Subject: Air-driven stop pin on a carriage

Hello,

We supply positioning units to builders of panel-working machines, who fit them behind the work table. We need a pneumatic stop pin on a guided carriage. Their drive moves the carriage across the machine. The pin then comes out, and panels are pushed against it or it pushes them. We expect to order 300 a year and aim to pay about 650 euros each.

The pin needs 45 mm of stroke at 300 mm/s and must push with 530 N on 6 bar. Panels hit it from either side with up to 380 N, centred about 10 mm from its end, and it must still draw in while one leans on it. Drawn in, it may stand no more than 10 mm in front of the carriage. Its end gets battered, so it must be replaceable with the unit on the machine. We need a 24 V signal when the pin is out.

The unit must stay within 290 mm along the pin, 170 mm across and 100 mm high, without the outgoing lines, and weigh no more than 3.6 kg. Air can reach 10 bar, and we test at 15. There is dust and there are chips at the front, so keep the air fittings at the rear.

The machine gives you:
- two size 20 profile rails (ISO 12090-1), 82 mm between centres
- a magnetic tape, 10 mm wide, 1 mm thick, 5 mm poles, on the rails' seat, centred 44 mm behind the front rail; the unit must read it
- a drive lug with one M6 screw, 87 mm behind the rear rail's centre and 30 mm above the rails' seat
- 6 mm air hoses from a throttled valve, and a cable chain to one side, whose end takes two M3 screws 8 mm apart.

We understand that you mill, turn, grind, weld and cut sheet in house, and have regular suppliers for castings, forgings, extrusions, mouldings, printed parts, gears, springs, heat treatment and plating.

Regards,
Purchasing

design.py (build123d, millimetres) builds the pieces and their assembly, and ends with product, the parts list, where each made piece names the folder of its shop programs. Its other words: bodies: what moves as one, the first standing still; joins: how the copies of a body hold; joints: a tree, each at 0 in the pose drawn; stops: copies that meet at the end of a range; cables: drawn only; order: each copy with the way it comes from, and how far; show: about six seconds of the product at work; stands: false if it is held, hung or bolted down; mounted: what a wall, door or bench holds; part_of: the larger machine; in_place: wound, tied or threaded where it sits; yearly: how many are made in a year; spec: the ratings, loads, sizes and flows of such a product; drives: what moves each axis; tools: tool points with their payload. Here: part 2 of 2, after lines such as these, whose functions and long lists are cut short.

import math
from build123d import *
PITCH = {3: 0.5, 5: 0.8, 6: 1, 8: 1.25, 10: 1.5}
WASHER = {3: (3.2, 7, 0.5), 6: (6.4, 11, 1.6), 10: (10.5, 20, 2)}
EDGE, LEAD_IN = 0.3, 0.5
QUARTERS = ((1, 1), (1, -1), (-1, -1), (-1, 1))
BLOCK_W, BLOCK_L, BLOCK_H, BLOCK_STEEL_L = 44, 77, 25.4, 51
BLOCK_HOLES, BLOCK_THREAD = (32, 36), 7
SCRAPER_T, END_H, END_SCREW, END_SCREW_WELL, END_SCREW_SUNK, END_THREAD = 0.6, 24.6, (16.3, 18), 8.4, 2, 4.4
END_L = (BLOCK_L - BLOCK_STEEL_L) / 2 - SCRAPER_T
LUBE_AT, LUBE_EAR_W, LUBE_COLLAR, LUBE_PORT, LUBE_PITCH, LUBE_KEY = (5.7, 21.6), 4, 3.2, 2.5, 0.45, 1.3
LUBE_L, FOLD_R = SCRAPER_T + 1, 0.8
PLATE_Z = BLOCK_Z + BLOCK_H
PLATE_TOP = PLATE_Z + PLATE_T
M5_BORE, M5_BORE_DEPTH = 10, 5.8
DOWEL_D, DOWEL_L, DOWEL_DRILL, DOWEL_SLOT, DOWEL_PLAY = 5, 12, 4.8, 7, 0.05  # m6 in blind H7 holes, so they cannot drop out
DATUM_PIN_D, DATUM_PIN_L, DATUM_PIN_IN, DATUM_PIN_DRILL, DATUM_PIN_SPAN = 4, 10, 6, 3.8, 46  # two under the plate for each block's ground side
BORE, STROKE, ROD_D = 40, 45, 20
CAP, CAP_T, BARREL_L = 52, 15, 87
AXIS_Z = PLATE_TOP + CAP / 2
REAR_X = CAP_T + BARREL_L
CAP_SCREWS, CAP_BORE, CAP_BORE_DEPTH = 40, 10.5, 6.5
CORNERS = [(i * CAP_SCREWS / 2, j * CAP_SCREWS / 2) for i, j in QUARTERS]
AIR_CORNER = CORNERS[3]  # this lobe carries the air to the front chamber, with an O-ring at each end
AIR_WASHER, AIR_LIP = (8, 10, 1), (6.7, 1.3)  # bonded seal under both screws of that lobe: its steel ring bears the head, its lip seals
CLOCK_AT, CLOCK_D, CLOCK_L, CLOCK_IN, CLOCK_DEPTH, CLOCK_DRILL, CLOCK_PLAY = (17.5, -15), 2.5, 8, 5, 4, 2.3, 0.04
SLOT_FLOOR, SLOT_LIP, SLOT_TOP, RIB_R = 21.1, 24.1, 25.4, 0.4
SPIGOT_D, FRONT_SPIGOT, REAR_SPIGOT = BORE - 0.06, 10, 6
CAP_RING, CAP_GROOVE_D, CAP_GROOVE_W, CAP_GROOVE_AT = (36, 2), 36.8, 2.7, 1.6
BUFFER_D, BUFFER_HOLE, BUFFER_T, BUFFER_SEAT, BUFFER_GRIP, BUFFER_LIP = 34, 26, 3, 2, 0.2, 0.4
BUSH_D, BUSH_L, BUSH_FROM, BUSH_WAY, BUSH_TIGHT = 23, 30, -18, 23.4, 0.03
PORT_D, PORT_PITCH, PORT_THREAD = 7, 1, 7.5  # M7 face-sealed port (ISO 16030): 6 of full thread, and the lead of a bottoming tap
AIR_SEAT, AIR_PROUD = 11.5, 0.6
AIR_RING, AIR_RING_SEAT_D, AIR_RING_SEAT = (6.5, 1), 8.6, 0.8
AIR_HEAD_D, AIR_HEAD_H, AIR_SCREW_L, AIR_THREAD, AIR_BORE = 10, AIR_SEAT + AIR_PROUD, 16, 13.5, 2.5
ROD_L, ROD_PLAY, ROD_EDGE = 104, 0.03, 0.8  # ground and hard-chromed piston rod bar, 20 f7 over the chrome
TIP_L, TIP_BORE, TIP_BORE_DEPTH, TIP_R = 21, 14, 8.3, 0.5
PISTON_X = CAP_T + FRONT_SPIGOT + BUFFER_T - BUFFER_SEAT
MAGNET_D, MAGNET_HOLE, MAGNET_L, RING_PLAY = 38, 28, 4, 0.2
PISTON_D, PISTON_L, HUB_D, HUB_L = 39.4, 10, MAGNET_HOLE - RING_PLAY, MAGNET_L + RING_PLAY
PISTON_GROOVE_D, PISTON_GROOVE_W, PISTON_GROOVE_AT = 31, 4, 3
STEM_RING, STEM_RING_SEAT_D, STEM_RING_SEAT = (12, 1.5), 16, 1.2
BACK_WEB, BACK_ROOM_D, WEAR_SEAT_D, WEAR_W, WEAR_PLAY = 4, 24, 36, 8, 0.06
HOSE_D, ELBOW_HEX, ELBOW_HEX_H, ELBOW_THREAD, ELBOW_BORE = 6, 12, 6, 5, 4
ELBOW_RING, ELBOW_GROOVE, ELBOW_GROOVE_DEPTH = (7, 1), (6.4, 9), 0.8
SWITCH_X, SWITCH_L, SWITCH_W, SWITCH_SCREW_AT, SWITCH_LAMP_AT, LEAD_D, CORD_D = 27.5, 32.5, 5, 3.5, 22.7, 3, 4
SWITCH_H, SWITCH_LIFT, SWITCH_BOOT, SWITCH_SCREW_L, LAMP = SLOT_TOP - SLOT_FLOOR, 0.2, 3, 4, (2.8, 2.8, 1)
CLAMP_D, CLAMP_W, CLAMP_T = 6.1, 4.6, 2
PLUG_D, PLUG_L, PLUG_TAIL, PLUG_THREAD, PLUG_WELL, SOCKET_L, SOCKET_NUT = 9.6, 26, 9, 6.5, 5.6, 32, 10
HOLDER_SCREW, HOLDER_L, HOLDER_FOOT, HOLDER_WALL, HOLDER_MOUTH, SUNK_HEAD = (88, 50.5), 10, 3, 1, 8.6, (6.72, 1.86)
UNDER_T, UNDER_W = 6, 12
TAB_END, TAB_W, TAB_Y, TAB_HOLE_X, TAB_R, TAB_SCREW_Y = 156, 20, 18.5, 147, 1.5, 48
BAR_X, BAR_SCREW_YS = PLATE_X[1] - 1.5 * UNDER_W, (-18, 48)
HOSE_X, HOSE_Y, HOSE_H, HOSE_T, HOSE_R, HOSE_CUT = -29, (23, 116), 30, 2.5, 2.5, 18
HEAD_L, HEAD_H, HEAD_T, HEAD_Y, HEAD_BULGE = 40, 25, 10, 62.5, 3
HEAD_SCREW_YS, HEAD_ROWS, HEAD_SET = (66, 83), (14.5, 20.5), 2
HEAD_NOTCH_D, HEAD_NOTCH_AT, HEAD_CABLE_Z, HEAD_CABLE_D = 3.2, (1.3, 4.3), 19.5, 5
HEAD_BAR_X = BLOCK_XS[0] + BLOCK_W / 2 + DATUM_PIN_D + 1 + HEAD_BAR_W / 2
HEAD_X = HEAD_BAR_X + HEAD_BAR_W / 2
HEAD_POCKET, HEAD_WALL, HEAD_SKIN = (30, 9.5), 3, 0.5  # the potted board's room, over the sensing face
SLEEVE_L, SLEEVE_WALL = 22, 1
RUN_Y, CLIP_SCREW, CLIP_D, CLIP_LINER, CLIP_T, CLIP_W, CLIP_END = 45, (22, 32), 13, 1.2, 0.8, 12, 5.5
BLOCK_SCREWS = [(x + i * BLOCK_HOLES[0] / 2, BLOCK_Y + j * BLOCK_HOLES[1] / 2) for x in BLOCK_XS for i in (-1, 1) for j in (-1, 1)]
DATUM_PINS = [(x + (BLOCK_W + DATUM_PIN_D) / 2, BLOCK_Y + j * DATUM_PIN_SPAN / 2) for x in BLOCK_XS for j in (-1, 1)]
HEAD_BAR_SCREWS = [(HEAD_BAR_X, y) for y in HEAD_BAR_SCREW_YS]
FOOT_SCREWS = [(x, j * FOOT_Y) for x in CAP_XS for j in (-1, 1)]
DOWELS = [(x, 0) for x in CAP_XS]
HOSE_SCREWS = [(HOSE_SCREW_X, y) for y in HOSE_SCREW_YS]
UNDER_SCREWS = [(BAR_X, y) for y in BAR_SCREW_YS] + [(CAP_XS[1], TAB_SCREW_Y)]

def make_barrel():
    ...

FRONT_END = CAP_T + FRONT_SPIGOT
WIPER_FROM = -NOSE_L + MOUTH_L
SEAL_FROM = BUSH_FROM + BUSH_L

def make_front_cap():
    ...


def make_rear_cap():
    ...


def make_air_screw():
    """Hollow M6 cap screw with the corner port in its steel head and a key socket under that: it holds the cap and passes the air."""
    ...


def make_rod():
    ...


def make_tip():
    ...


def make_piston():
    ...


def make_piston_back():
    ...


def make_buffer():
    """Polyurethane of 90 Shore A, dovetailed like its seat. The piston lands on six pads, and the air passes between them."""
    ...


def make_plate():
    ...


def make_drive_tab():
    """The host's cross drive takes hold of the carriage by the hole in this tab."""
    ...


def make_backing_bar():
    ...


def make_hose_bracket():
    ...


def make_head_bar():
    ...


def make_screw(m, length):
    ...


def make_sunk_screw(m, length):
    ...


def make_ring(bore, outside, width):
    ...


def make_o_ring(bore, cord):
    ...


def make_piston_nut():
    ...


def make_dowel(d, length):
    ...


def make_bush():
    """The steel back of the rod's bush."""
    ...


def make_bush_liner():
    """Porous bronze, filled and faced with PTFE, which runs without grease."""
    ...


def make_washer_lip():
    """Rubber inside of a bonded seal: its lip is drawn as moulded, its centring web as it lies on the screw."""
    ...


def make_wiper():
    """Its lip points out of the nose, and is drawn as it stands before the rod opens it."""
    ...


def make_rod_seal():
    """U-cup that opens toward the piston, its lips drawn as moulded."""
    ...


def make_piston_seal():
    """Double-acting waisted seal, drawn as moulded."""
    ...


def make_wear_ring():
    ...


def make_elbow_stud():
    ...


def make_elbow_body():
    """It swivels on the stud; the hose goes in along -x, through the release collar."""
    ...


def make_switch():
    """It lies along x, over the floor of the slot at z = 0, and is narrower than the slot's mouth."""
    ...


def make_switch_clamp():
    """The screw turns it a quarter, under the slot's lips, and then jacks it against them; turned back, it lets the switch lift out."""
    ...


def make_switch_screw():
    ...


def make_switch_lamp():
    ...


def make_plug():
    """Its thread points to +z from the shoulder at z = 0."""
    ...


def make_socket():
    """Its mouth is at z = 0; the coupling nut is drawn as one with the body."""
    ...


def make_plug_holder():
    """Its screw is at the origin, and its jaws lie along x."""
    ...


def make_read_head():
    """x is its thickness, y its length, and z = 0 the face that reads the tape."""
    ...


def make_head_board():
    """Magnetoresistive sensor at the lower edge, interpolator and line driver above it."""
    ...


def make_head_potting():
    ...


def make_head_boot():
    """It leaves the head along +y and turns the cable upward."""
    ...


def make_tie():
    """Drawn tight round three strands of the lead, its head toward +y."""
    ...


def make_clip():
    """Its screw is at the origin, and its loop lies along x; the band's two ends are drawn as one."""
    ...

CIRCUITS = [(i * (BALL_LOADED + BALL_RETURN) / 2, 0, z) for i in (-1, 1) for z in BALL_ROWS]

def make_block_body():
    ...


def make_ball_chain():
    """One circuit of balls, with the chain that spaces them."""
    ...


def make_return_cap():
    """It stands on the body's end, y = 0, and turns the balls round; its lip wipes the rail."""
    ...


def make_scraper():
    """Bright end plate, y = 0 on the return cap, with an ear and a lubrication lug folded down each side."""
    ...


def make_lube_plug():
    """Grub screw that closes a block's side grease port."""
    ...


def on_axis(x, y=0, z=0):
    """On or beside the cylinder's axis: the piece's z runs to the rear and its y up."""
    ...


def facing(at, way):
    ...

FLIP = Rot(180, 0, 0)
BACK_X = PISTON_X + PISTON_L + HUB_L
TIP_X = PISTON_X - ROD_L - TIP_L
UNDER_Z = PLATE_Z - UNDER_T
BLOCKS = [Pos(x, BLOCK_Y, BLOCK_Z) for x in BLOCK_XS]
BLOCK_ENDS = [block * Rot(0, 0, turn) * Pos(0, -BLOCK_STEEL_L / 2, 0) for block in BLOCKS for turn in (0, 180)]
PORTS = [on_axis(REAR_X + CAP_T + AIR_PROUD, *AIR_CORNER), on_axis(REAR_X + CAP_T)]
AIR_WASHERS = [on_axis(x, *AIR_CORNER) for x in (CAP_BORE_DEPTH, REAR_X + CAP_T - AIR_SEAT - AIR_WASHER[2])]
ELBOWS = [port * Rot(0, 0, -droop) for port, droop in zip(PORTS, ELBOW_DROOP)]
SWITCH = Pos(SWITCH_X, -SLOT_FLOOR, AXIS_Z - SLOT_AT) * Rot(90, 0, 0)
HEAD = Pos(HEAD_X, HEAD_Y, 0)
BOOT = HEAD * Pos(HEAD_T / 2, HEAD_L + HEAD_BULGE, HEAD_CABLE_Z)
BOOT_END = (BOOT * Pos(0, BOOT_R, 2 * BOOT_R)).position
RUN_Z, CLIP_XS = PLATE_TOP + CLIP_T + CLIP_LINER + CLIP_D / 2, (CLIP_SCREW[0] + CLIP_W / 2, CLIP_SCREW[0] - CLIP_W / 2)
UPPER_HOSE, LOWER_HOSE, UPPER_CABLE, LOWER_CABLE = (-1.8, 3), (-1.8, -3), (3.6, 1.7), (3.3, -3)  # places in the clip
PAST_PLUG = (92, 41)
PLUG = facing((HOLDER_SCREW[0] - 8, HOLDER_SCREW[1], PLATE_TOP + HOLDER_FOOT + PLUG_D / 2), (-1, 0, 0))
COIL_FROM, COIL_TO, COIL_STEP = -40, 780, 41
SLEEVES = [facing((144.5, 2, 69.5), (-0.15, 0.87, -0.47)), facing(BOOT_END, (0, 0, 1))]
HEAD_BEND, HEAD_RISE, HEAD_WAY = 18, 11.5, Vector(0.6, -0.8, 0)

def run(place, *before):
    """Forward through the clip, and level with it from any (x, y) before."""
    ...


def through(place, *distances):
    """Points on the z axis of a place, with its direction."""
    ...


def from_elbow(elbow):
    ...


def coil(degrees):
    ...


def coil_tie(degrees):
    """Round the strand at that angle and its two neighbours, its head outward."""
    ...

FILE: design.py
FRONT_HOSE = [*from_elbow(ELBOWS[0]), ((128, 18, 74), (-0.08, 0.84, -0.54)), ((118, 35, 58), (-0.66, 0.48, -0.56)), *run(UPPER_HOSE, PAST_PLUG),
              ((-11, 59, 59), (-0.4, 0.85, 0.33)), ((-15, 93, 68), (0, 1, 0.15)), ((-14, 144, 75), (0.02, 1, 0.15)), ((-14, 217, 86), (0, 1, 0.16))]
REAR_HOSE = [*from_elbow(ELBOWS[1]), ((120, 34.5, 47), (-0.74, 0.58, -0.32)), *run(LOWER_HOSE, PAST_PLUG),
             ((-15, 57, 51.5), (-0.55, 0.78, 0.28)), ((-21.5, 90, 59.5), (0, 1, 0.1)), ((-20, 116, 61), (0.02, 1, 0)),
             ((-19, 165, 59), (0, 1, -0.02)), ((-19, 218, 58), (0, 1, 0))]
SWITCH_LEAD = [*through(SWITCH * Pos(SWITCH_L, 0, SWITCH_H / 2) * Rot(0, 90, 0), SWITCH_BOOT), ((74, -30, 55.3), (1, -1.2, 0.1)),
               *[coil(a) for a in range(COIL_FROM, COIL_TO + 1, COIL_STEP)], ((112, -28.2, 63), (0.85, 0.05, 0.5)), ((124, -26, 68), (0.9, 0.25, 0.37)), ((139, -15, 72.5), (0.6, 0.8, 0.05)),
               *through(SLEEVES[0], 0, SLEEVE_L), ((129, 44, 49), (-0.68, 0.66, -0.3)), *through(PLUG, -PLUG_L, PLUG_TAIL - PLUG_L)]
SWITCH_CORD = [*through(PLUG, SOCKET_L - PLUG_TAIL, SOCKET_L), *run(LOWER_CABLE), ((-14, 68, 45), (-0.5, 0.86, 0.1)), ((-22, 100, 50), (-0.03, 1, 0.02)), ((-22.5, 140, 46), (-0.03, 1, -0.16)),
               ((-25, 185, 36.5), (-0.08, 1, -0.26)), ((-29, 218, 26), (-0.12, 1, -0.35))]
HEAD_CABLE = [*through(SLEEVES[1], 0, HEAD_RISE), (BOOT_END + HEAD_WAY * HEAD_BEND + (0, 0, HEAD_RISE + HEAD_BEND), HEAD_WAY), ((47, 68, 54), (0, -1, -0.25)), *run(UPPER_CABLE),
              ((-8, 66, 51), (-0.4, 0.9, 0.14)), ((-15.5, 96, 54.5), (-0.15, 1, 0.05)), ((-18.5, 122, 55), (-0.05, 1, -0.02)), ((-20, 178, 49.5), (0, 1, -0.15)), ((-20, 216, 42), (0, 1, -0.22))]

if __name__ == "__main__":
    m3x14, m3x16, m5x10, m5x12 = make_screw(3, 14), make_screw(3, 16), make_screw(5, 10), make_screw(5, 12)
    m6x14, m6x20, m6x30 = make_screw(6, 14), make_screw(6, 20), make_screw(6, 30)
    m3_washer, m6_washer, dowel = make_ring(*WASHER[3]), make_ring(*WASHER[6]), make_dowel(DOWEL_D, DOWEL_L)
    buffer, cap_ring, stud, elbow = make_buffer(), make_o_ring(*CAP_RING), make_elbow_stud(), make_elbow_body()
    block_body, ball_chain, return_cap, scraper = make_block_body(), make_ball_chain(), make_return_cap(), make_scraper()
    lobe_ring, elbow_ring, air_washer, washer_lip = make_o_ring(*AIR_RING), make_o_ring(*ELBOW_RING), make_ring(*AIR_WASHER), make_washer_lip()
    datum_pin, clock_pin, lube_plug, tie = make_dowel(DATUM_PIN_D, DATUM_PIN_L), make_dowel(CLOCK_D, CLOCK_L), make_lube_plug(), make_tie()
    assembly = Compound(children=[
        Pos(0, 0, PLATE_Z) * make_plate(),  # Plate-1
        *[block * block_body for block in BLOCKS],  # Block body
        *[block * Pos(circuit) * ball_chain for block in BLOCKS for circuit in CIRCUITS],  # Ball chain
        *[end * return_cap for end in BLOCK_ENDS],  # Return cap
        *[end * Pos(0, -END_L, 0) * scraper for end in BLOCK_ENDS],  # Scraper
        *[end * facing((i * END_SCREW[0], END_SCREW_SUNK - END_L, END_SCREW[1]), (0, -1, 0)) * m3x14 for end in BLOCK_ENDS for i in (-1, 1)],  # Block end screw
        *[end * facing((i * BLOCK_W / 2, LUBE_AT[0] - END_L, LUBE_AT[1]), (i, 0, 0)) * lube_plug for end in BLOCK_ENDS for i in (-1, 1)],  # Lube plug
        *[Pos(x, y, PLATE_TOP - M5_BORE_DEPTH) * m5x10 for x, y in BLOCK_SCREWS],  # Block screw
        *[Pos(x, y, PLATE_Z + DATUM_PIN_IN - DATUM_PIN_L) * datum_pin for x, y in DATUM_PINS],  # Datum pin
        *[Pos(x, y, PLATE_TOP - DOWEL_L / 2) * dowel for x, y in DOWELS],  # Dowel
        on_axis(CAP_T) * make_barrel(),  # Barrel-1
        *[on_axis(x, *CLOCK_AT) * clock_pin for x in (CAP_T + CLOCK_IN - CLOCK_L, REAR_X - CLOCK_IN)],  # Clocking pin
        on_axis(0) * make_front_cap(),  # Front cap-1
        on_axis(REAR_X) * make_rear_cap(),  # Rear cap-1
        on_axis(BUSH_FROM) * make_bush(),  # Rod bush-1
        on_axis(BUSH_FROM) * make_bush_liner(),  # Bush liner-1
        on_axis(WIPER_FROM) * make_wiper(),  # Wiper-1
        on_axis(SEAL_FROM) * make_rod_seal(),  # Rod seal-1
        *[on_axis(x) * cap_ring for x in (CAP_T + CAP_GROOVE_AT + CAP_GROOVE_W / 2, REAR_X - CAP_GROOVE_AT - CAP_GROOVE_W / 2)],  # Cap O-ring
        *[on_axis(x, *AIR_CORNER) * lobe_ring for x in (CAP_T - AIR_RING_SEAT / 2, REAR_X + AIR_RING_SEAT / 2)],  # Lobe O-ring
        *[place * air_washer for place in AIR_WASHERS],  # Sealing washer
        *[place * washer_lip for place in AIR_WASHERS],  # Washer lip
        *[place * buffer for place in (on_axis(FRONT_END - BUFFER_SEAT), on_axis(REAR_X - REAR_SPIGOT + BUFFER_SEAT) * FLIP)],  # Buffer
        *[on_axis(CAP_BORE_DEPTH, *corner) * FLIP * m6x20 for corner in CORNERS],  # Cap screw
        *[on_axis(REAR_X + CAP_T - CAP_BORE_DEPTH, *corner) * m6x20 for corner in CORNERS[:3]],  # Cap screw
        on_axis(REAR_X + CAP_T - AIR_SEAT, *AIR_CORNER) * make_air_screw(),  # Air screw-1
        *[port * stud for port in PORTS],  # Elbow stud
        *[port * Pos(0, 0, ELBOW_GROOVE_DEPTH / 2) * elbow_ring for port in PORTS],  # Elbow seal
        *[place * elbow for place in ELBOWS],  # Elbow body
        on_axis(PISTON_X) * make_rod(),  # Rod-1
        on_axis(PISTON_X - ROD_L) * make_tip(),  # Tip-1
        on_axis(TIP_X + TIP_BORE_DEPTH) * FLIP * make_screw(8, 30),  # Tip screw-1
        on_axis(PISTON_X + STEM_RING_SEAT / 2) * make_o_ring(*STEM_RING),  # Stem O-ring-1
        on_axis(PISTON_X) * make_piston(),  # Piston-1
        on_axis(PISTON_X + PISTON_GROOVE_AT + PISTON_GROOVE_W / 2) * make_piston_seal(),  # Piston seal-1
        on_axis(PISTON_X + PISTON_L) * make_ring(MAGNET_HOLE, MAGNET_D, MAGNET_L),  # Magnet-1
        on_axis(BACK_X) * make_piston_back(),  # Piston back-1
        on_axis(BACK_X + RING_PLAY / 2) * make_wear_ring(),  # Wear ring-1
        on_axis(BACK_X + BACK_WEB) * make_ring(*WASHER[10]),  # Piston washer-1
        on_axis(BACK_X + BACK_WEB + WASHER[10][2]) * make_piston_nut(),  # Piston nut-1
        SWITCH * make_switch(),  # Switch-1
        SWITCH * Pos(SWITCH_SCREW_AT, 0, SLOT_LIP - SLOT_FLOOR) * make_switch_clamp(),  # Switch clamp-1
        SWITCH * Pos(SWITCH_SCREW_AT, 0, SWITCH_SCREW_L) * make_switch_screw(),  # Switch screw-1
        SWITCH * Pos(SWITCH_LAMP_AT, 0, SWITCH_H) * make_switch_lamp(),  # Switch lamp-1
        Pos(*HOLDER_SCREW, PLATE_TOP) * make_plug_holder(),  # Plug holder-1
        Pos(*HOLDER_SCREW, PLATE_TOP + HOLDER_FOOT - LEAD_IN) * make_sunk_screw(3, 8),  # Holder screw-1
        PLUG * make_plug(),  # Switch plug-1
        PLUG * make_socket(),  # Cord socket-1
        Pos(0, 0, UNDER_Z) * make_drive_tab(),  # Drive tab-1
        Pos(BAR_X, 0, UNDER_Z) * make_backing_bar(),  # Backing bar-1
        *[Pos(x, y, UNDER_Z) * FLIP * m6x14 for x, y in UNDER_SCREWS],  # Under screw
        *[Pos(x, y, z) * FLIP * m6_washer for (x, y), z in zip(FOOT_SCREWS, (PLATE_Z, PLATE_Z, UNDER_Z, UNDER_Z))],  # Foot washer
        *[Pos(x, y, PLATE_Z - WASHER[6][2]) * FLIP * m6x20 for x, y in FOOT_SCREWS[:2]],  # Front foot screw
        *[Pos(x, y, UNDER_Z - WASHER[6][2]) * FLIP * m6x30 for x, y in FOOT_SCREWS[2:]],  # Rear foot screw
        Pos(HOSE_X, 0, PLATE_TOP) * make_hose_bracket(),  # Hose bracket-1
        *[Pos(x, y, PLATE_TOP + HOSE_T) * m5x10 for x, y in HOSE_SCREWS],  # Bracket screw
        Pos(HEAD_BAR_X, 0, PLATE_Z) * make_head_bar(),  # Head bar-1
        *[Pos(x, y, PLATE_TOP - M5_BORE_DEPTH) * m5x12 for x, y in HEAD_BAR_SCREWS],  # Head bar screw
        HEAD * make_read_head(),  # Read head-1
        HEAD * Pos(HEAD_WALL, HEAD_L / 2, HEAD_SKIN) * make_head_board(),  # Head board-1
        HEAD * Pos(HEAD_WALL, HEAD_L / 2, HEAD_SKIN) * make_head_potting(),  # Head potting-1
        BOOT * make_head_boot(),  # Head boot-1
        *[facing((HEAD_X + HEAD_T, y, HEAD_ROWS[0]), (1, 0, 0)) * m3_washer for y in HEAD_SCREW_YS],  # Head washer
        *[facing((HEAD_X + HEAD_T + WASHER[3][2], y, HEAD_ROWS[0]), (1, 0, 0)) * m3x16 for y in HEAD_SCREW_YS],  # Head screw
        SLEEVES[0] * make_ring(LEAD_D, LEAD_D + 2 * SLEEVE_WALL, SLEEVE_L),  # Lead sleeve-1
        SLEEVES[1] * make_ring(HEAD_CABLE_D, HEAD_CABLE_D + 2 * SLEEVE_WALL, HEAD_RISE),  # Cable sleeve-1
        *[coil_tie(degrees) * tie for degrees in (COIL_FROM + 360, COIL_TO - 360)],  # Coil tie
        Pos(*CLIP_SCREW, PLATE_TOP) * make_clip(),  # Hose clip-1
        facing((CLIP_XS[1], RUN_Y, RUN_Z), (1, 0, 0)) * make_ring(CLIP_D, CLIP_D + 2 * CLIP_LINER, CLIP_W),  # Clip liner-1
        Pos(*CLIP_SCREW, PLATE_TOP + 2 * CLIP_T) * m5x10,  # Clip screw-1
    ])


def copies(name, *numbers):
    return [f"{name}-{n}" for n in numbers]


def thread(male, d, pitch, start, end):
    return {"male": male, "d": d, "pitch": pitch, "from": list(start), "to": list(end)}


def cable(d, finish, way):
    return {"d": d, "finish": finish, "through": [["carriage", list(at), list(Vector(heading).normalized())] for at, heading in way]}


def block_parts(k):
    return [f"Block body-{k + 1}", *copies("Ball chain", *range(4 * k + 1, 4 * k + 5)), *copies("Return cap", 2 * k + 1, 2 * k + 2),
            *copies("Scraper", 2 * k + 1, 2 * k + 2), *copies("Block end screw", *range(4 * k + 1, 4 * k + 5)), *copies("Lube plug", *range(4 * k + 1, 4 * k + 5))]


GUIDE = "ball guide block size 20, narrow, four rows, light preload"
ELBOW = "push-in swivel elbow, M7 parallel thread with O-ring face seal, for 6 mm hose, 10 bar"
BUSH = "self-lubricating wrapped plain bush 20 x 23 x 30, steel back with PTFE lining (ISO 3547, P1)"
BONDED = "self-centring bonded seal for M6, 6.7 x 10 x 1, steel ring with nitrile lip"
REED = "drop-in reed switch for T-slot, 10-30 V 100 mA, with lamp, clamp and 0.3 m lead"
CLIP = "rubber-lined steel P-clip, DIN 3016, 12 mm, for M5"
ENCODER = "magnetic linear encoder read head Lika SME51, 10-30 V 80 mA"
UP, DOWN, FRONT, REAR = [0, 0, 1], [0, 0, -1], [-1, 0, 0], [1, 0, 0]

product = {
    "name": "Pneumatic stop pin on a guided carriage",
    "yearly": 300,
    "part_of": "positioning machine, whose two rails, magnetic tape, cross drive and valve it works with",
    "stands": False,
    "mounted": copies("Block body", 1, 2),  # the blocks are not bolted down, but roll on the host's rails
    "pieces": {
        "Plate": {"folder": "plate", "material": "steel C45", "finish": "blackened steel"},
        "Barrel": {"folder": "barrel", "material": "aluminium 6063-T6", "finish": "aluminium"},
        "Front cap": {"folder": "front_cap", "material": "aluminium 6061-T6", "finish": "aluminium"},
        "Rear cap": {"folder": "rear_cap", "material": "aluminium 6061-T6", "finish": "aluminium"},
        "Air screw": {"folder": "air_screw", "material": "alloy steel 42CrMo4", "finish": "zinc steel",
                      "threads": [thread(True, 6, PITCH[6], (0, 0, -AIR_SCREW_L), (0, 0, AIR_THREAD - AIR_SCREW_L)),
                                  thread(False, PORT_D, PORT_PITCH, (0, 0, AIR_HEAD_H), (0, 0, AIR_HEAD_H - PORT_THREAD))]},
        "Rod": {"folder": "rod", "material": "steel C45", "finish": "chrome"},
        "Tip": {"folder": "tip", "material": "alloy steel 42CrMo4", "finish": "chrome"},
        "Piston": {"folder": "piston", "material": "aluminium 6061-T6", "finish": "aluminium"},
        "Piston back": {"folder": "piston_back", "material": "aluminium 6061-T6", "finish": "aluminium"},
        "Buffer": {"folder": "buffer", "material": "TPU", "finish": "#d8c690 plastic"},
        "Drive tab": {"folder": "drive_tab", "material": "mild steel S235", "finish": "blackened steel"},
        "Backing bar": {"folder": "backing_bar", "material": "mild steel S235", "finish": "blackened steel"},
        "Hose bracket": {"folder": "hose_bracket", "material": "mild steel S235", "finish": "#d9d4c3 paint"},
        "Head bar": {"folder": "head_bar", "material": "mild steel S235", "finish": "nickel"},
        "Block body": {"bought": GUIDE, "material": "bearing steel 100Cr6", "finish": "steel", "grams": 245,
                       "threads": [*[thread(False, 5, PITCH[5], *[(i * BLOCK_HOLES[0] / 2, j * BLOCK_HOLES[1] / 2, BLOCK_H - d) for d in (0, BLOCK_THREAD)]) for i, j in QUARTERS],
                                   *[thread(False, 3, PITCH[3], *[(i * END_SCREW[0], j * (BLOCK_STEEL_L / 2 - d), END_SCREW[1]) for d in (0, END_THREAD)]) for i, j in QUARTERS]]},
        "Ball chain": {"bought": GUIDE, "material": "bearing steel 100Cr6", "finish": "chrome", "grams": 5},
        "Return cap": {"bought": GUIDE, "material": "acetal (POM)", "finish": "black plastic", "grams": 12},
        "Scraper": {"bought": GUIDE, "material": "stainless steel 304", "finish": "stainless steel", "grams": 3.5,
                    "threads": [thread(False, LUBE_PORT, LUBE_PITCH, *[(i * (BLOCK_W / 2 - d), *LUBE_AT) for d in (0, LUBE_L)]) for i in (-1, 1)]},
        "Lube plug": {"bought": GUIDE, "material": "stainless steel 304", "finish": "steel", "threads": [thread(True, LUBE_PORT, LUBE_PITCH, (0, 0, 0), (0, 0, -LUBE_L))]},
        "Block end screw": {"bought": GUIDE, "material": "bolt steel 23MnB4", "finish": "blackened steel", "threads": [thread(True, 3, PITCH[3], (0, 0, 0), (0, 0, -14))]},
        "Rod bush": {"bought": BUSH, "material": "steel DC01", "finish": "zinc steel", "grams": 19},
        "Bush liner": {"bought": BUSH, "material": "PTFE", "finish": "dark grey plastic", "grams": 3},
        "Wiper": {"bought": "rod wiper 20 x 26 x 4", "material": "rubber NBR", "finish": "black rubber", "grams": 1},
        "Rod seal": {"bought": "pneumatic rod seal, U-cup 20 x 28 x 5", "material": "rubber NBR", "finish": "black rubber", "grams": 1.5},
        "Piston seal": {"bought": "double-acting pneumatic piston seal 40 x 31 x 3.6", "material": "rubber NBR", "finish": "black rubber", "grams": 2},
        "Wear ring": {"bought": "split piston guide ring 40 x 36 x 7.8", "material": "acetal (POM)", "finish": "white plastic", "grams": 2.6},
        "Magnet": {"bought": "bonded ferrite ring magnet 38 x 28 x 4, poled axially", "material": "ferrite", "finish": "dark grey plastic", "grams": 7.5},
        "Cap O-ring": {"bought": "ORING 36x2", "material": "rubber NBR"},
        "Stem O-ring": {"bought": "ORING 12x1.5", "material": "rubber NBR"},
        "Lobe O-ring": {"bought": "ORING 6.5x1", "material": "rubber NBR"},
        "Sealing washer": {"bought": BONDED, "material": "steel DC01", "finish": "zinc steel"},
        "Washer lip": {"bought": BONDED, "material": "rubber NBR", "finish": "black rubber"},
        "Elbow stud": {"bought": ELBOW, "material": "brass C360", "finish": "nickel", "grams": 7, "threads": [thread(True, PORT_D, PORT_PITCH, (0, 0, 0), (0, 0, -ELBOW_THREAD))]},
        "Elbow seal": {"bought": ELBOW, "material": "rubber NBR", "finish": "black rubber"},
        "Elbow body": {"bought": ELBOW, "material": "PBT-GF30", "finish": "black plastic", "grams": 3},
        "Switch": {"bought": REED, "material": "PA6", "finish": "black plastic", "grams": 2},
        "Switch clamp": {"bought": REED, "material": "stainless steel 304", "finish": "stainless steel", "threads": [thread(False, 3, PITCH[3], (0, 0, 0), (0, 0, -CLAMP_T))]},
        "Switch screw": {"bought": REED, "material": "stainless steel 304", "finish": "steel", "threads": [thread(True, 3, PITCH[3], (0, 0, 0), (0, 0, -SWITCH_SCREW_L))]},
        "Switch lamp": {"bought": REED, "material": "PC", "finish": "#c98a1c plastic"},
        "Switch plug": {"bought": "M8 plug, 3 pins, moulded on the switch's lead", "material": "TPU", "finish": "black plastic", "grams": 4,
                        "threads": [thread(True, 8, 1, (0, 0, 0), (0, 0, PLUG_THREAD))]},
        "Cord socket": {"bought": "M8 socket, 3 pins, with coupling nut, moulded on 4 mm cable", "material": "TPU", "finish": "black plastic", "grams": 5,
                        "threads": [thread(False, 8, 1, (0, 0, 0), (0, 0, PLUG_THREAD + 1))]},
        "Plug holder": {"bought": "snap-in holder for an M8 plug", "material": "PA6", "finish": "black plastic"},
        "Holder screw": {"bought": "ISO10642 M3x8", "finish": "blackened steel"},
        "Read head": {"bought": ENCODER, "material": "zinc", "finish": "steel", "grams": 45},
        "Head board": {"bought": ENCODER, "material": "FR4", "finish": "green plastic", "grams": 1},
        "Head potting": {"bought": ENCODER, "material": "resin", "finish": "black plastic", "grams": 2},
        "Head boot": {"bought": ENCODER, "material": "PVC", "finish": "black plastic", "grams": 1},
        "Lead sleeve": {"bought": "clip-on marker sleeve for 3 mm cable, 22 long", "material": "PVC", "finish": "#a9a57c plastic"},
        "Cable sleeve": {"bought": "clip-on marker sleeve for 5 mm cable, 11.5 long", "material": "PVC", "finish": "#c9c8b4 plastic"},
        "Coil tie": {"bought": "cable tie 2.5 x 100", "material": "PA6", "finish": "black plastic"},
        "Hose clip": {"bought": CLIP, "material": "steel DC01", "finish": "zinc steel"},
        "Clip liner": {"bought": CLIP, "material": "rubber EPDM", "finish": "black rubber"},
        "Clip screw": {"bought": "ISO4762 M5x10", "finish": "blackened steel"},
        "Dowel": {"bought": "ISO2338 5x12"},
        "Datum pin": {"bought": "ISO2338 4x10"},
        "Clocking pin": {"bought": "ISO2338 2.5x8"},
        "Cap screw": {"bought": "ISO4762 M6x20", "finish": "zinc steel"},
        "Tip screw": {"bought": "ISO4762 M8x30", "finish": "blackened steel"},
        "Piston washer": {"bought": "ISO7089 M10"},
        "Piston nut": {"bought": "ISO7040 M10"},
        "Block screw": {"bought": "ISO4762 M5x10", "finish": "blackened steel"},
        "Under screw": {"bought": "ISO4762 M6x14", "finish": "blackened steel"},
        "Foot washer": {"bought": "small washer ISO 7092, 6.4 x 11 x 1.6", "material": "steel C45", "finish": "blackened steel"},
        "Front foot screw": {"bought": "ISO4762 M6x20", "finish": "blackened steel"},
        "Rear foot screw": {"bought": "ISO4762 M6x30", "finish": "blackened steel"},
        "Bracket screw": {"bought": "ISO4762 M5x10", "finish": "blackened steel"},
        "Head bar screw": {"bought": "ISO4762 M5x12", "finish": "blackened steel"},
        "Head washer": {"bought": "ISO7089 M3"},
        "Head screw": {"bought": "ISO4762 M3x16", "finish": "zinc steel"},
    },
    "bodies": {"carriage": ["Plate-1"],
               "pin": ["Rod-1", "Tip-1", "Tip screw-1", "Stem O-ring-1", "Piston-1", "Piston seal-1", "Magnet-1", "Piston back-1", "Wear ring-1", "Piston washer-1", "Piston nut-1"]},
    "joins": [["Rod bush-1", "Front cap-1", "press"], ["Buffer-1", "Front cap-1", "press"], ["Buffer-2", "Rear cap-1", "press"],
              ["Dowel-1", "Plate-1", "press"], ["Dowel-2", "Plate-1", "press"], ["Switch plug-1", "Plug holder-1", "snap"],
              *[[pin, "Plate-1", "press"] for pin in copies("Datum pin", 1, 2, 3, 4)], *[[pin, "Barrel-1", "press"] for pin in copies("Clocking pin", 1, 2)],
              ["Tip screw-1", "Rod-1", "glue"],  # thread locker
              ["Head potting-1", "Read head-1", "glue"],  # cast in by the head's maker
              # each elbow is sold as one, and its body swivels on a barb and an O-ring
              ["Elbow body-1", "Elbow stud-1", "press"], ["Elbow body-2", "Elbow stud-2", "press"]],
    # The carriage also runs along y, but rails, drive and stops are the host's and no piece of the unit stands still; the round pin is free to spin: neither is listed
    "joints": [{"name": "stroke", "type": "slide", "on": "carriage", "moves": "pin", "at": [0, 0, AXIS_Z], "axis": FRONT, "range": [-STROKE, 0]}],
    "stops": [{"joint": "stroke", "at": 0, "between": ["Piston-1", "Buffer-1"]}, {"joint": "stroke", "at": -STROKE, "between": ["Piston back-1", "Buffer-2"]}],
    # These are the forces outward, at 6 and 10 bar; inward they are 565 and 942 N, and the host's throttles set the speed
    "drives": [{"joint": "stroke", "by": ["Barrel-1", "Piston-1"], "rated": 754, "peak": 1257, "speed": 300}],
    "tools": [{"on": "Tip-1", "at": [TIP_X, 0, AXIS_Z], "payload_kg": 38}],
    # Supply: 24 V DC, 0.2 A, fused in the host, and air at 6 bar. The host guards the pin, and its emergency stop dumps the air.
    # Front hose: 5/2 valve to the corner port, which draws the pin in. Rear hose: valve to the middle port, which drives it out.
    # Switch lead and cord: 24 V on pin 1, and the host's "pin out" input on pin 4, 100 mA at most. The free slot takes a second switch for "pin in".
    # Head cable: 24 V at 80 mA, and the A, B and reference pairs to the host's counter.
    # The four lines go on through the host's cable chain, and are drawn cut off 100 mm beyond the bracket
    "cables": [cable(HOSE_D, "clear", FRONT_HOSE), cable(HOSE_D, "clear", REAR_HOSE), cable(LEAD_D, "black rubber", SWITCH_LEAD),
               cable(CORD_D, "black rubber", SWITCH_CORD), cable(HEAD_CABLE_D, "black rubber", HEAD_CABLE)],
    # Torques in N m: tip screw 20, piston nut 17, block screws (class 12.9) 10, M6 in and through the plate 8, cap screws 6, air screw and other M5 5, elbows 2, M3 1.
    # Bore, rod, seals and wear ring are greased for life with pneumatic grease, and the wiper is packed with it.
    # The caps' feet lie on a surface plate while the cap screws are tightened crosswise, and each block is clamped against its datum pins while its screws are.
    # So the blocks are never slackened on the machine: the host sets its second rail by running the carriage along the first.
    # The rod has no flats, and is held in a soft split clamp. The screws in and through the plate, and the head's, take thread locker too.
    "order": [
        {"group": "piston", "steps": [
            {"put": ["Rod-1"]},
            {"put": ["Stem O-ring-1"], "from": REAR, "travel": 40},
            {"put": ["Piston-1"], "from": REAR, "travel": 40},
            {"put": ["Piston seal-1"], "from": REAR, "travel": 40},
            {"put": ["Magnet-1"], "from": REAR, "travel": 30},
            {"put": ["Wear ring-1"], "from": REAR, "travel": 30},
            {"put": ["Piston back-1"], "from": REAR, "travel": 30},
            {"put": ["Piston washer-1"], "from": REAR, "travel": 20},
            {"put": ["Piston nut-1"], "from": REAR, "travel": 20}]},

        {"group": "front", "steps": [
            {"put": ["Front cap-1"]},
            {"put": ["Rod bush-1", "Bush liner-1"], "from": REAR, "travel": 50},
            {"put": ["Rod seal-1"], "from": REAR, "travel": 20},
            {"put": ["Wiper-1"], "from": FRONT, "travel": 12},
            {"put": ["Buffer-1", "Cap O-ring-1", "Lobe O-ring-1"], "from": REAR, "travel": 15}]},
        {"group": "rear", "steps": [
            {"put": ["Rear cap-1"]},
            {"put": ["Buffer-2", "Cap O-ring-2", "Lobe O-ring-2"], "from": FRONT, "travel": 15}]},
        {"group": "cylinder", "steps": [
            {"put": ["Barrel-1"]},
            {"put": ["Clocking pin-1"], "from": FRONT, "travel": 10},
            {"put": ["Clocking pin-2"], "from": REAR, "travel": 10},
            {"put": ["Switch-1", "Switch lamp-1", "Switch clamp-1", "Switch screw-1"], "from": FRONT, "travel": 55},
            {"put": ["@front"], "from": FRONT, "travel": 20},
            {"put": ["Sealing washer-1", "Washer lip-1"], "from": FRONT, "travel": 12},
            {"put": copies("Cap screw", 1, 2, 3, 4), "from": FRONT, "travel": 35},
            {"put": ["@piston"], "from": REAR, "travel": 190},  # so its seal never crosses the feed hole
            {"put": ["@rear"], "from": REAR, "travel": 20},
            {"put": ["Sealing washer-2", "Washer lip-2"], "from": REAR, "travel": 18},
            {"put": [*copies("Cap screw", 5, 6, 7), "Air screw-1"], "from": REAR, "travel": 35},
            {"put": ["Elbow stud-2", "Elbow seal-2", "Elbow body-2"], "from": REAR, "travel": 15},
            {"put": ["Elbow stud-1", "Elbow seal-1", "Elbow body-1"], "from": REAR, "travel": 25},
            {"put": ["Tip-1"], "from": FRONT, "travel": 15},
            {"put": ["Tip screw-1"], "from": FRONT, "travel": 45}]},
        {"put": ["Plate-1"]},
        {"put": copies("Dowel", 1, 2), "from": UP, "travel": 15},
        {"put": copies("Datum pin", 1, 2, 3, 4), "from": DOWN, "travel": 15},
        {"put": block_parts(0), "from": DOWN, "travel": 20},
        {"put": block_parts(1), "from": DOWN, "travel": 20},
        {"put": copies("Block screw", *range(1, 9)), "from": UP, "travel": 25},
        {"put": ["Head bar-1"], "from": DOWN, "travel": 30},
        {"put": copies("Head bar screw", 1, 2), "from": UP, "travel": 25},
        {"put": ["Hose bracket-1"], "from": UP, "travel": 20},
        {"put": copies("Bracket screw", 1, 2), "from": UP, "travel": 40},
        {"put": ["Backing bar-1"], "from": DOWN, "travel": 30},
        {"put": ["Drive tab-1"], "from": DOWN, "travel": 30},
        {"put": copies("Under screw", 1, 2, 3), "from": DOWN, "travel": 30},
        {"put": ["@cylinder"], "from": UP, "travel": 45},
        {"put": copies("Foot washer", 1, 2, 3, 4), "from": DOWN, "travel": 30},
        {"put": [*copies("Front foot screw", 1, 2), *copies("Rear foot screw", 1, 2)], "from": DOWN, "travel": 50},
        {"put": ["Read head-1", "Head board-1", "Head potting-1", "Head boot-1"], "from": REAR, "travel": 20},
        {"put": copies("Head washer", 1, 2), "from": REAR, "travel": 10},
        {"put": copies("Head screw", 1, 2), "from": REAR, "travel": 25},
        {"put": ["Plug holder-1"], "from": UP, "travel": 20},
        {"put": ["Holder screw-1"], "from": UP, "travel": 25},
        {"put": ["Switch plug-1"], "from": UP, "travel": 20},
        {"put": ["Cord socket-1"], "from": FRONT, "travel": 10},
        # the sleeves are slit and clip onto their cables, and the clip is opened and closed round the four lines
        {"put": ["Lead sleeve-1"], "from": REAR, "travel": 20},
        {"put": ["Cable sleeve-1"], "from": UP, "travel": 20},
        {"put": copies("Coil tie", 1, 2), "in_place": "tied"},
        {"put": ["Hose clip-1", "Clip liner-1"], "from": UP, "travel": 20},
        {"put": ["Clip screw-1"], "from": UP, "travel": 60},
    ],
    "spec": {
        "grams": 3200,
        "size": [255, None, 90],
        "volts": 24,
        "mates": [["Rear cap-1", "M7"], ["Air screw-1", "M7"]],
        "work": [{"drive": "stroke", "by": "fluid", "out": "stroke", "travel": STROKE, "newtons": 530, "rated": 754}],
        "loads": [{"on": "Tip-1", "newtons": 530, "way": REAR, "at": [TIP_X, 0, AXIS_Z]}, {"on": "Tip-1", "newtons": 380, "way": [0, 1, 0], "at": [TIP_X + TIP_L / 2, 0, AXIS_Z]},
                  # the blocks roll freely along y, so the host's drive holds the side load by the tab, and the blocks take the couple of the two
                  {"on": "Drive tab-1", "newtons": 380, "way": [0, -1, 0], "at": [TAB_HOLE_X, TAB_Y, UNDER_Z + UNDER_T / 2]},
                  {"in": "Barrel-1", "bar": 15}],
        "flows": [{"of": "air", "bar": 10, "in": list(FRONT_HOSE[1][0] - FRONT_HOSE[1][1]), "out": [PISTON_X - 2, 0, AXIS_Z + (ROD_D + BUSH_WAY) / 4], "open": {"stroke": -STROKE / 2}, "bore": 2},
                  {"of": "air", "bar": 10, "in": list(REAR_HOSE[1][0] - REAR_HOSE[1][1]), "out": [REAR_X - 2, 0, AXIS_Z], "open": {"stroke": 0}, "bore": 3},
                  # with the piston on a buffer, the air must pass between the pads to reach the rest of its face
                  {"of": "air", "bar": 10, "in": list(FRONT_HOSE[1][0] - FRONT_HOSE[1][1]), "out": [PISTON_X - 2, 0, AXIS_Z + (ROD_D + BUSH_WAY) / 4], "open": {"stroke": 0}, "bore": 2},
                  {"of": "air", "bar": 10, "in": list(REAR_HOSE[1][0] - REAR_HOSE[1][1]), "out": [REAR_X - REAR_SPIGOT - 0.5, 0, AXIS_Z + (BUFFER_D + BORE) / 4], "open": {"stroke": -STROKE}, "bore": 2}],
    },
    "show": [{"move": {"stroke": -STROKE}, "seconds": 1.2}, {"move": {"stroke": 0}, "seconds": 0.8}, {"light": True, "seconds": 1}, {"light": False, "seconds": 0.1},
             {"move": {"stroke": -STROKE}, "seconds": 1.5}, {"move": {"stroke": 0}, "seconds": 1.5}],
}
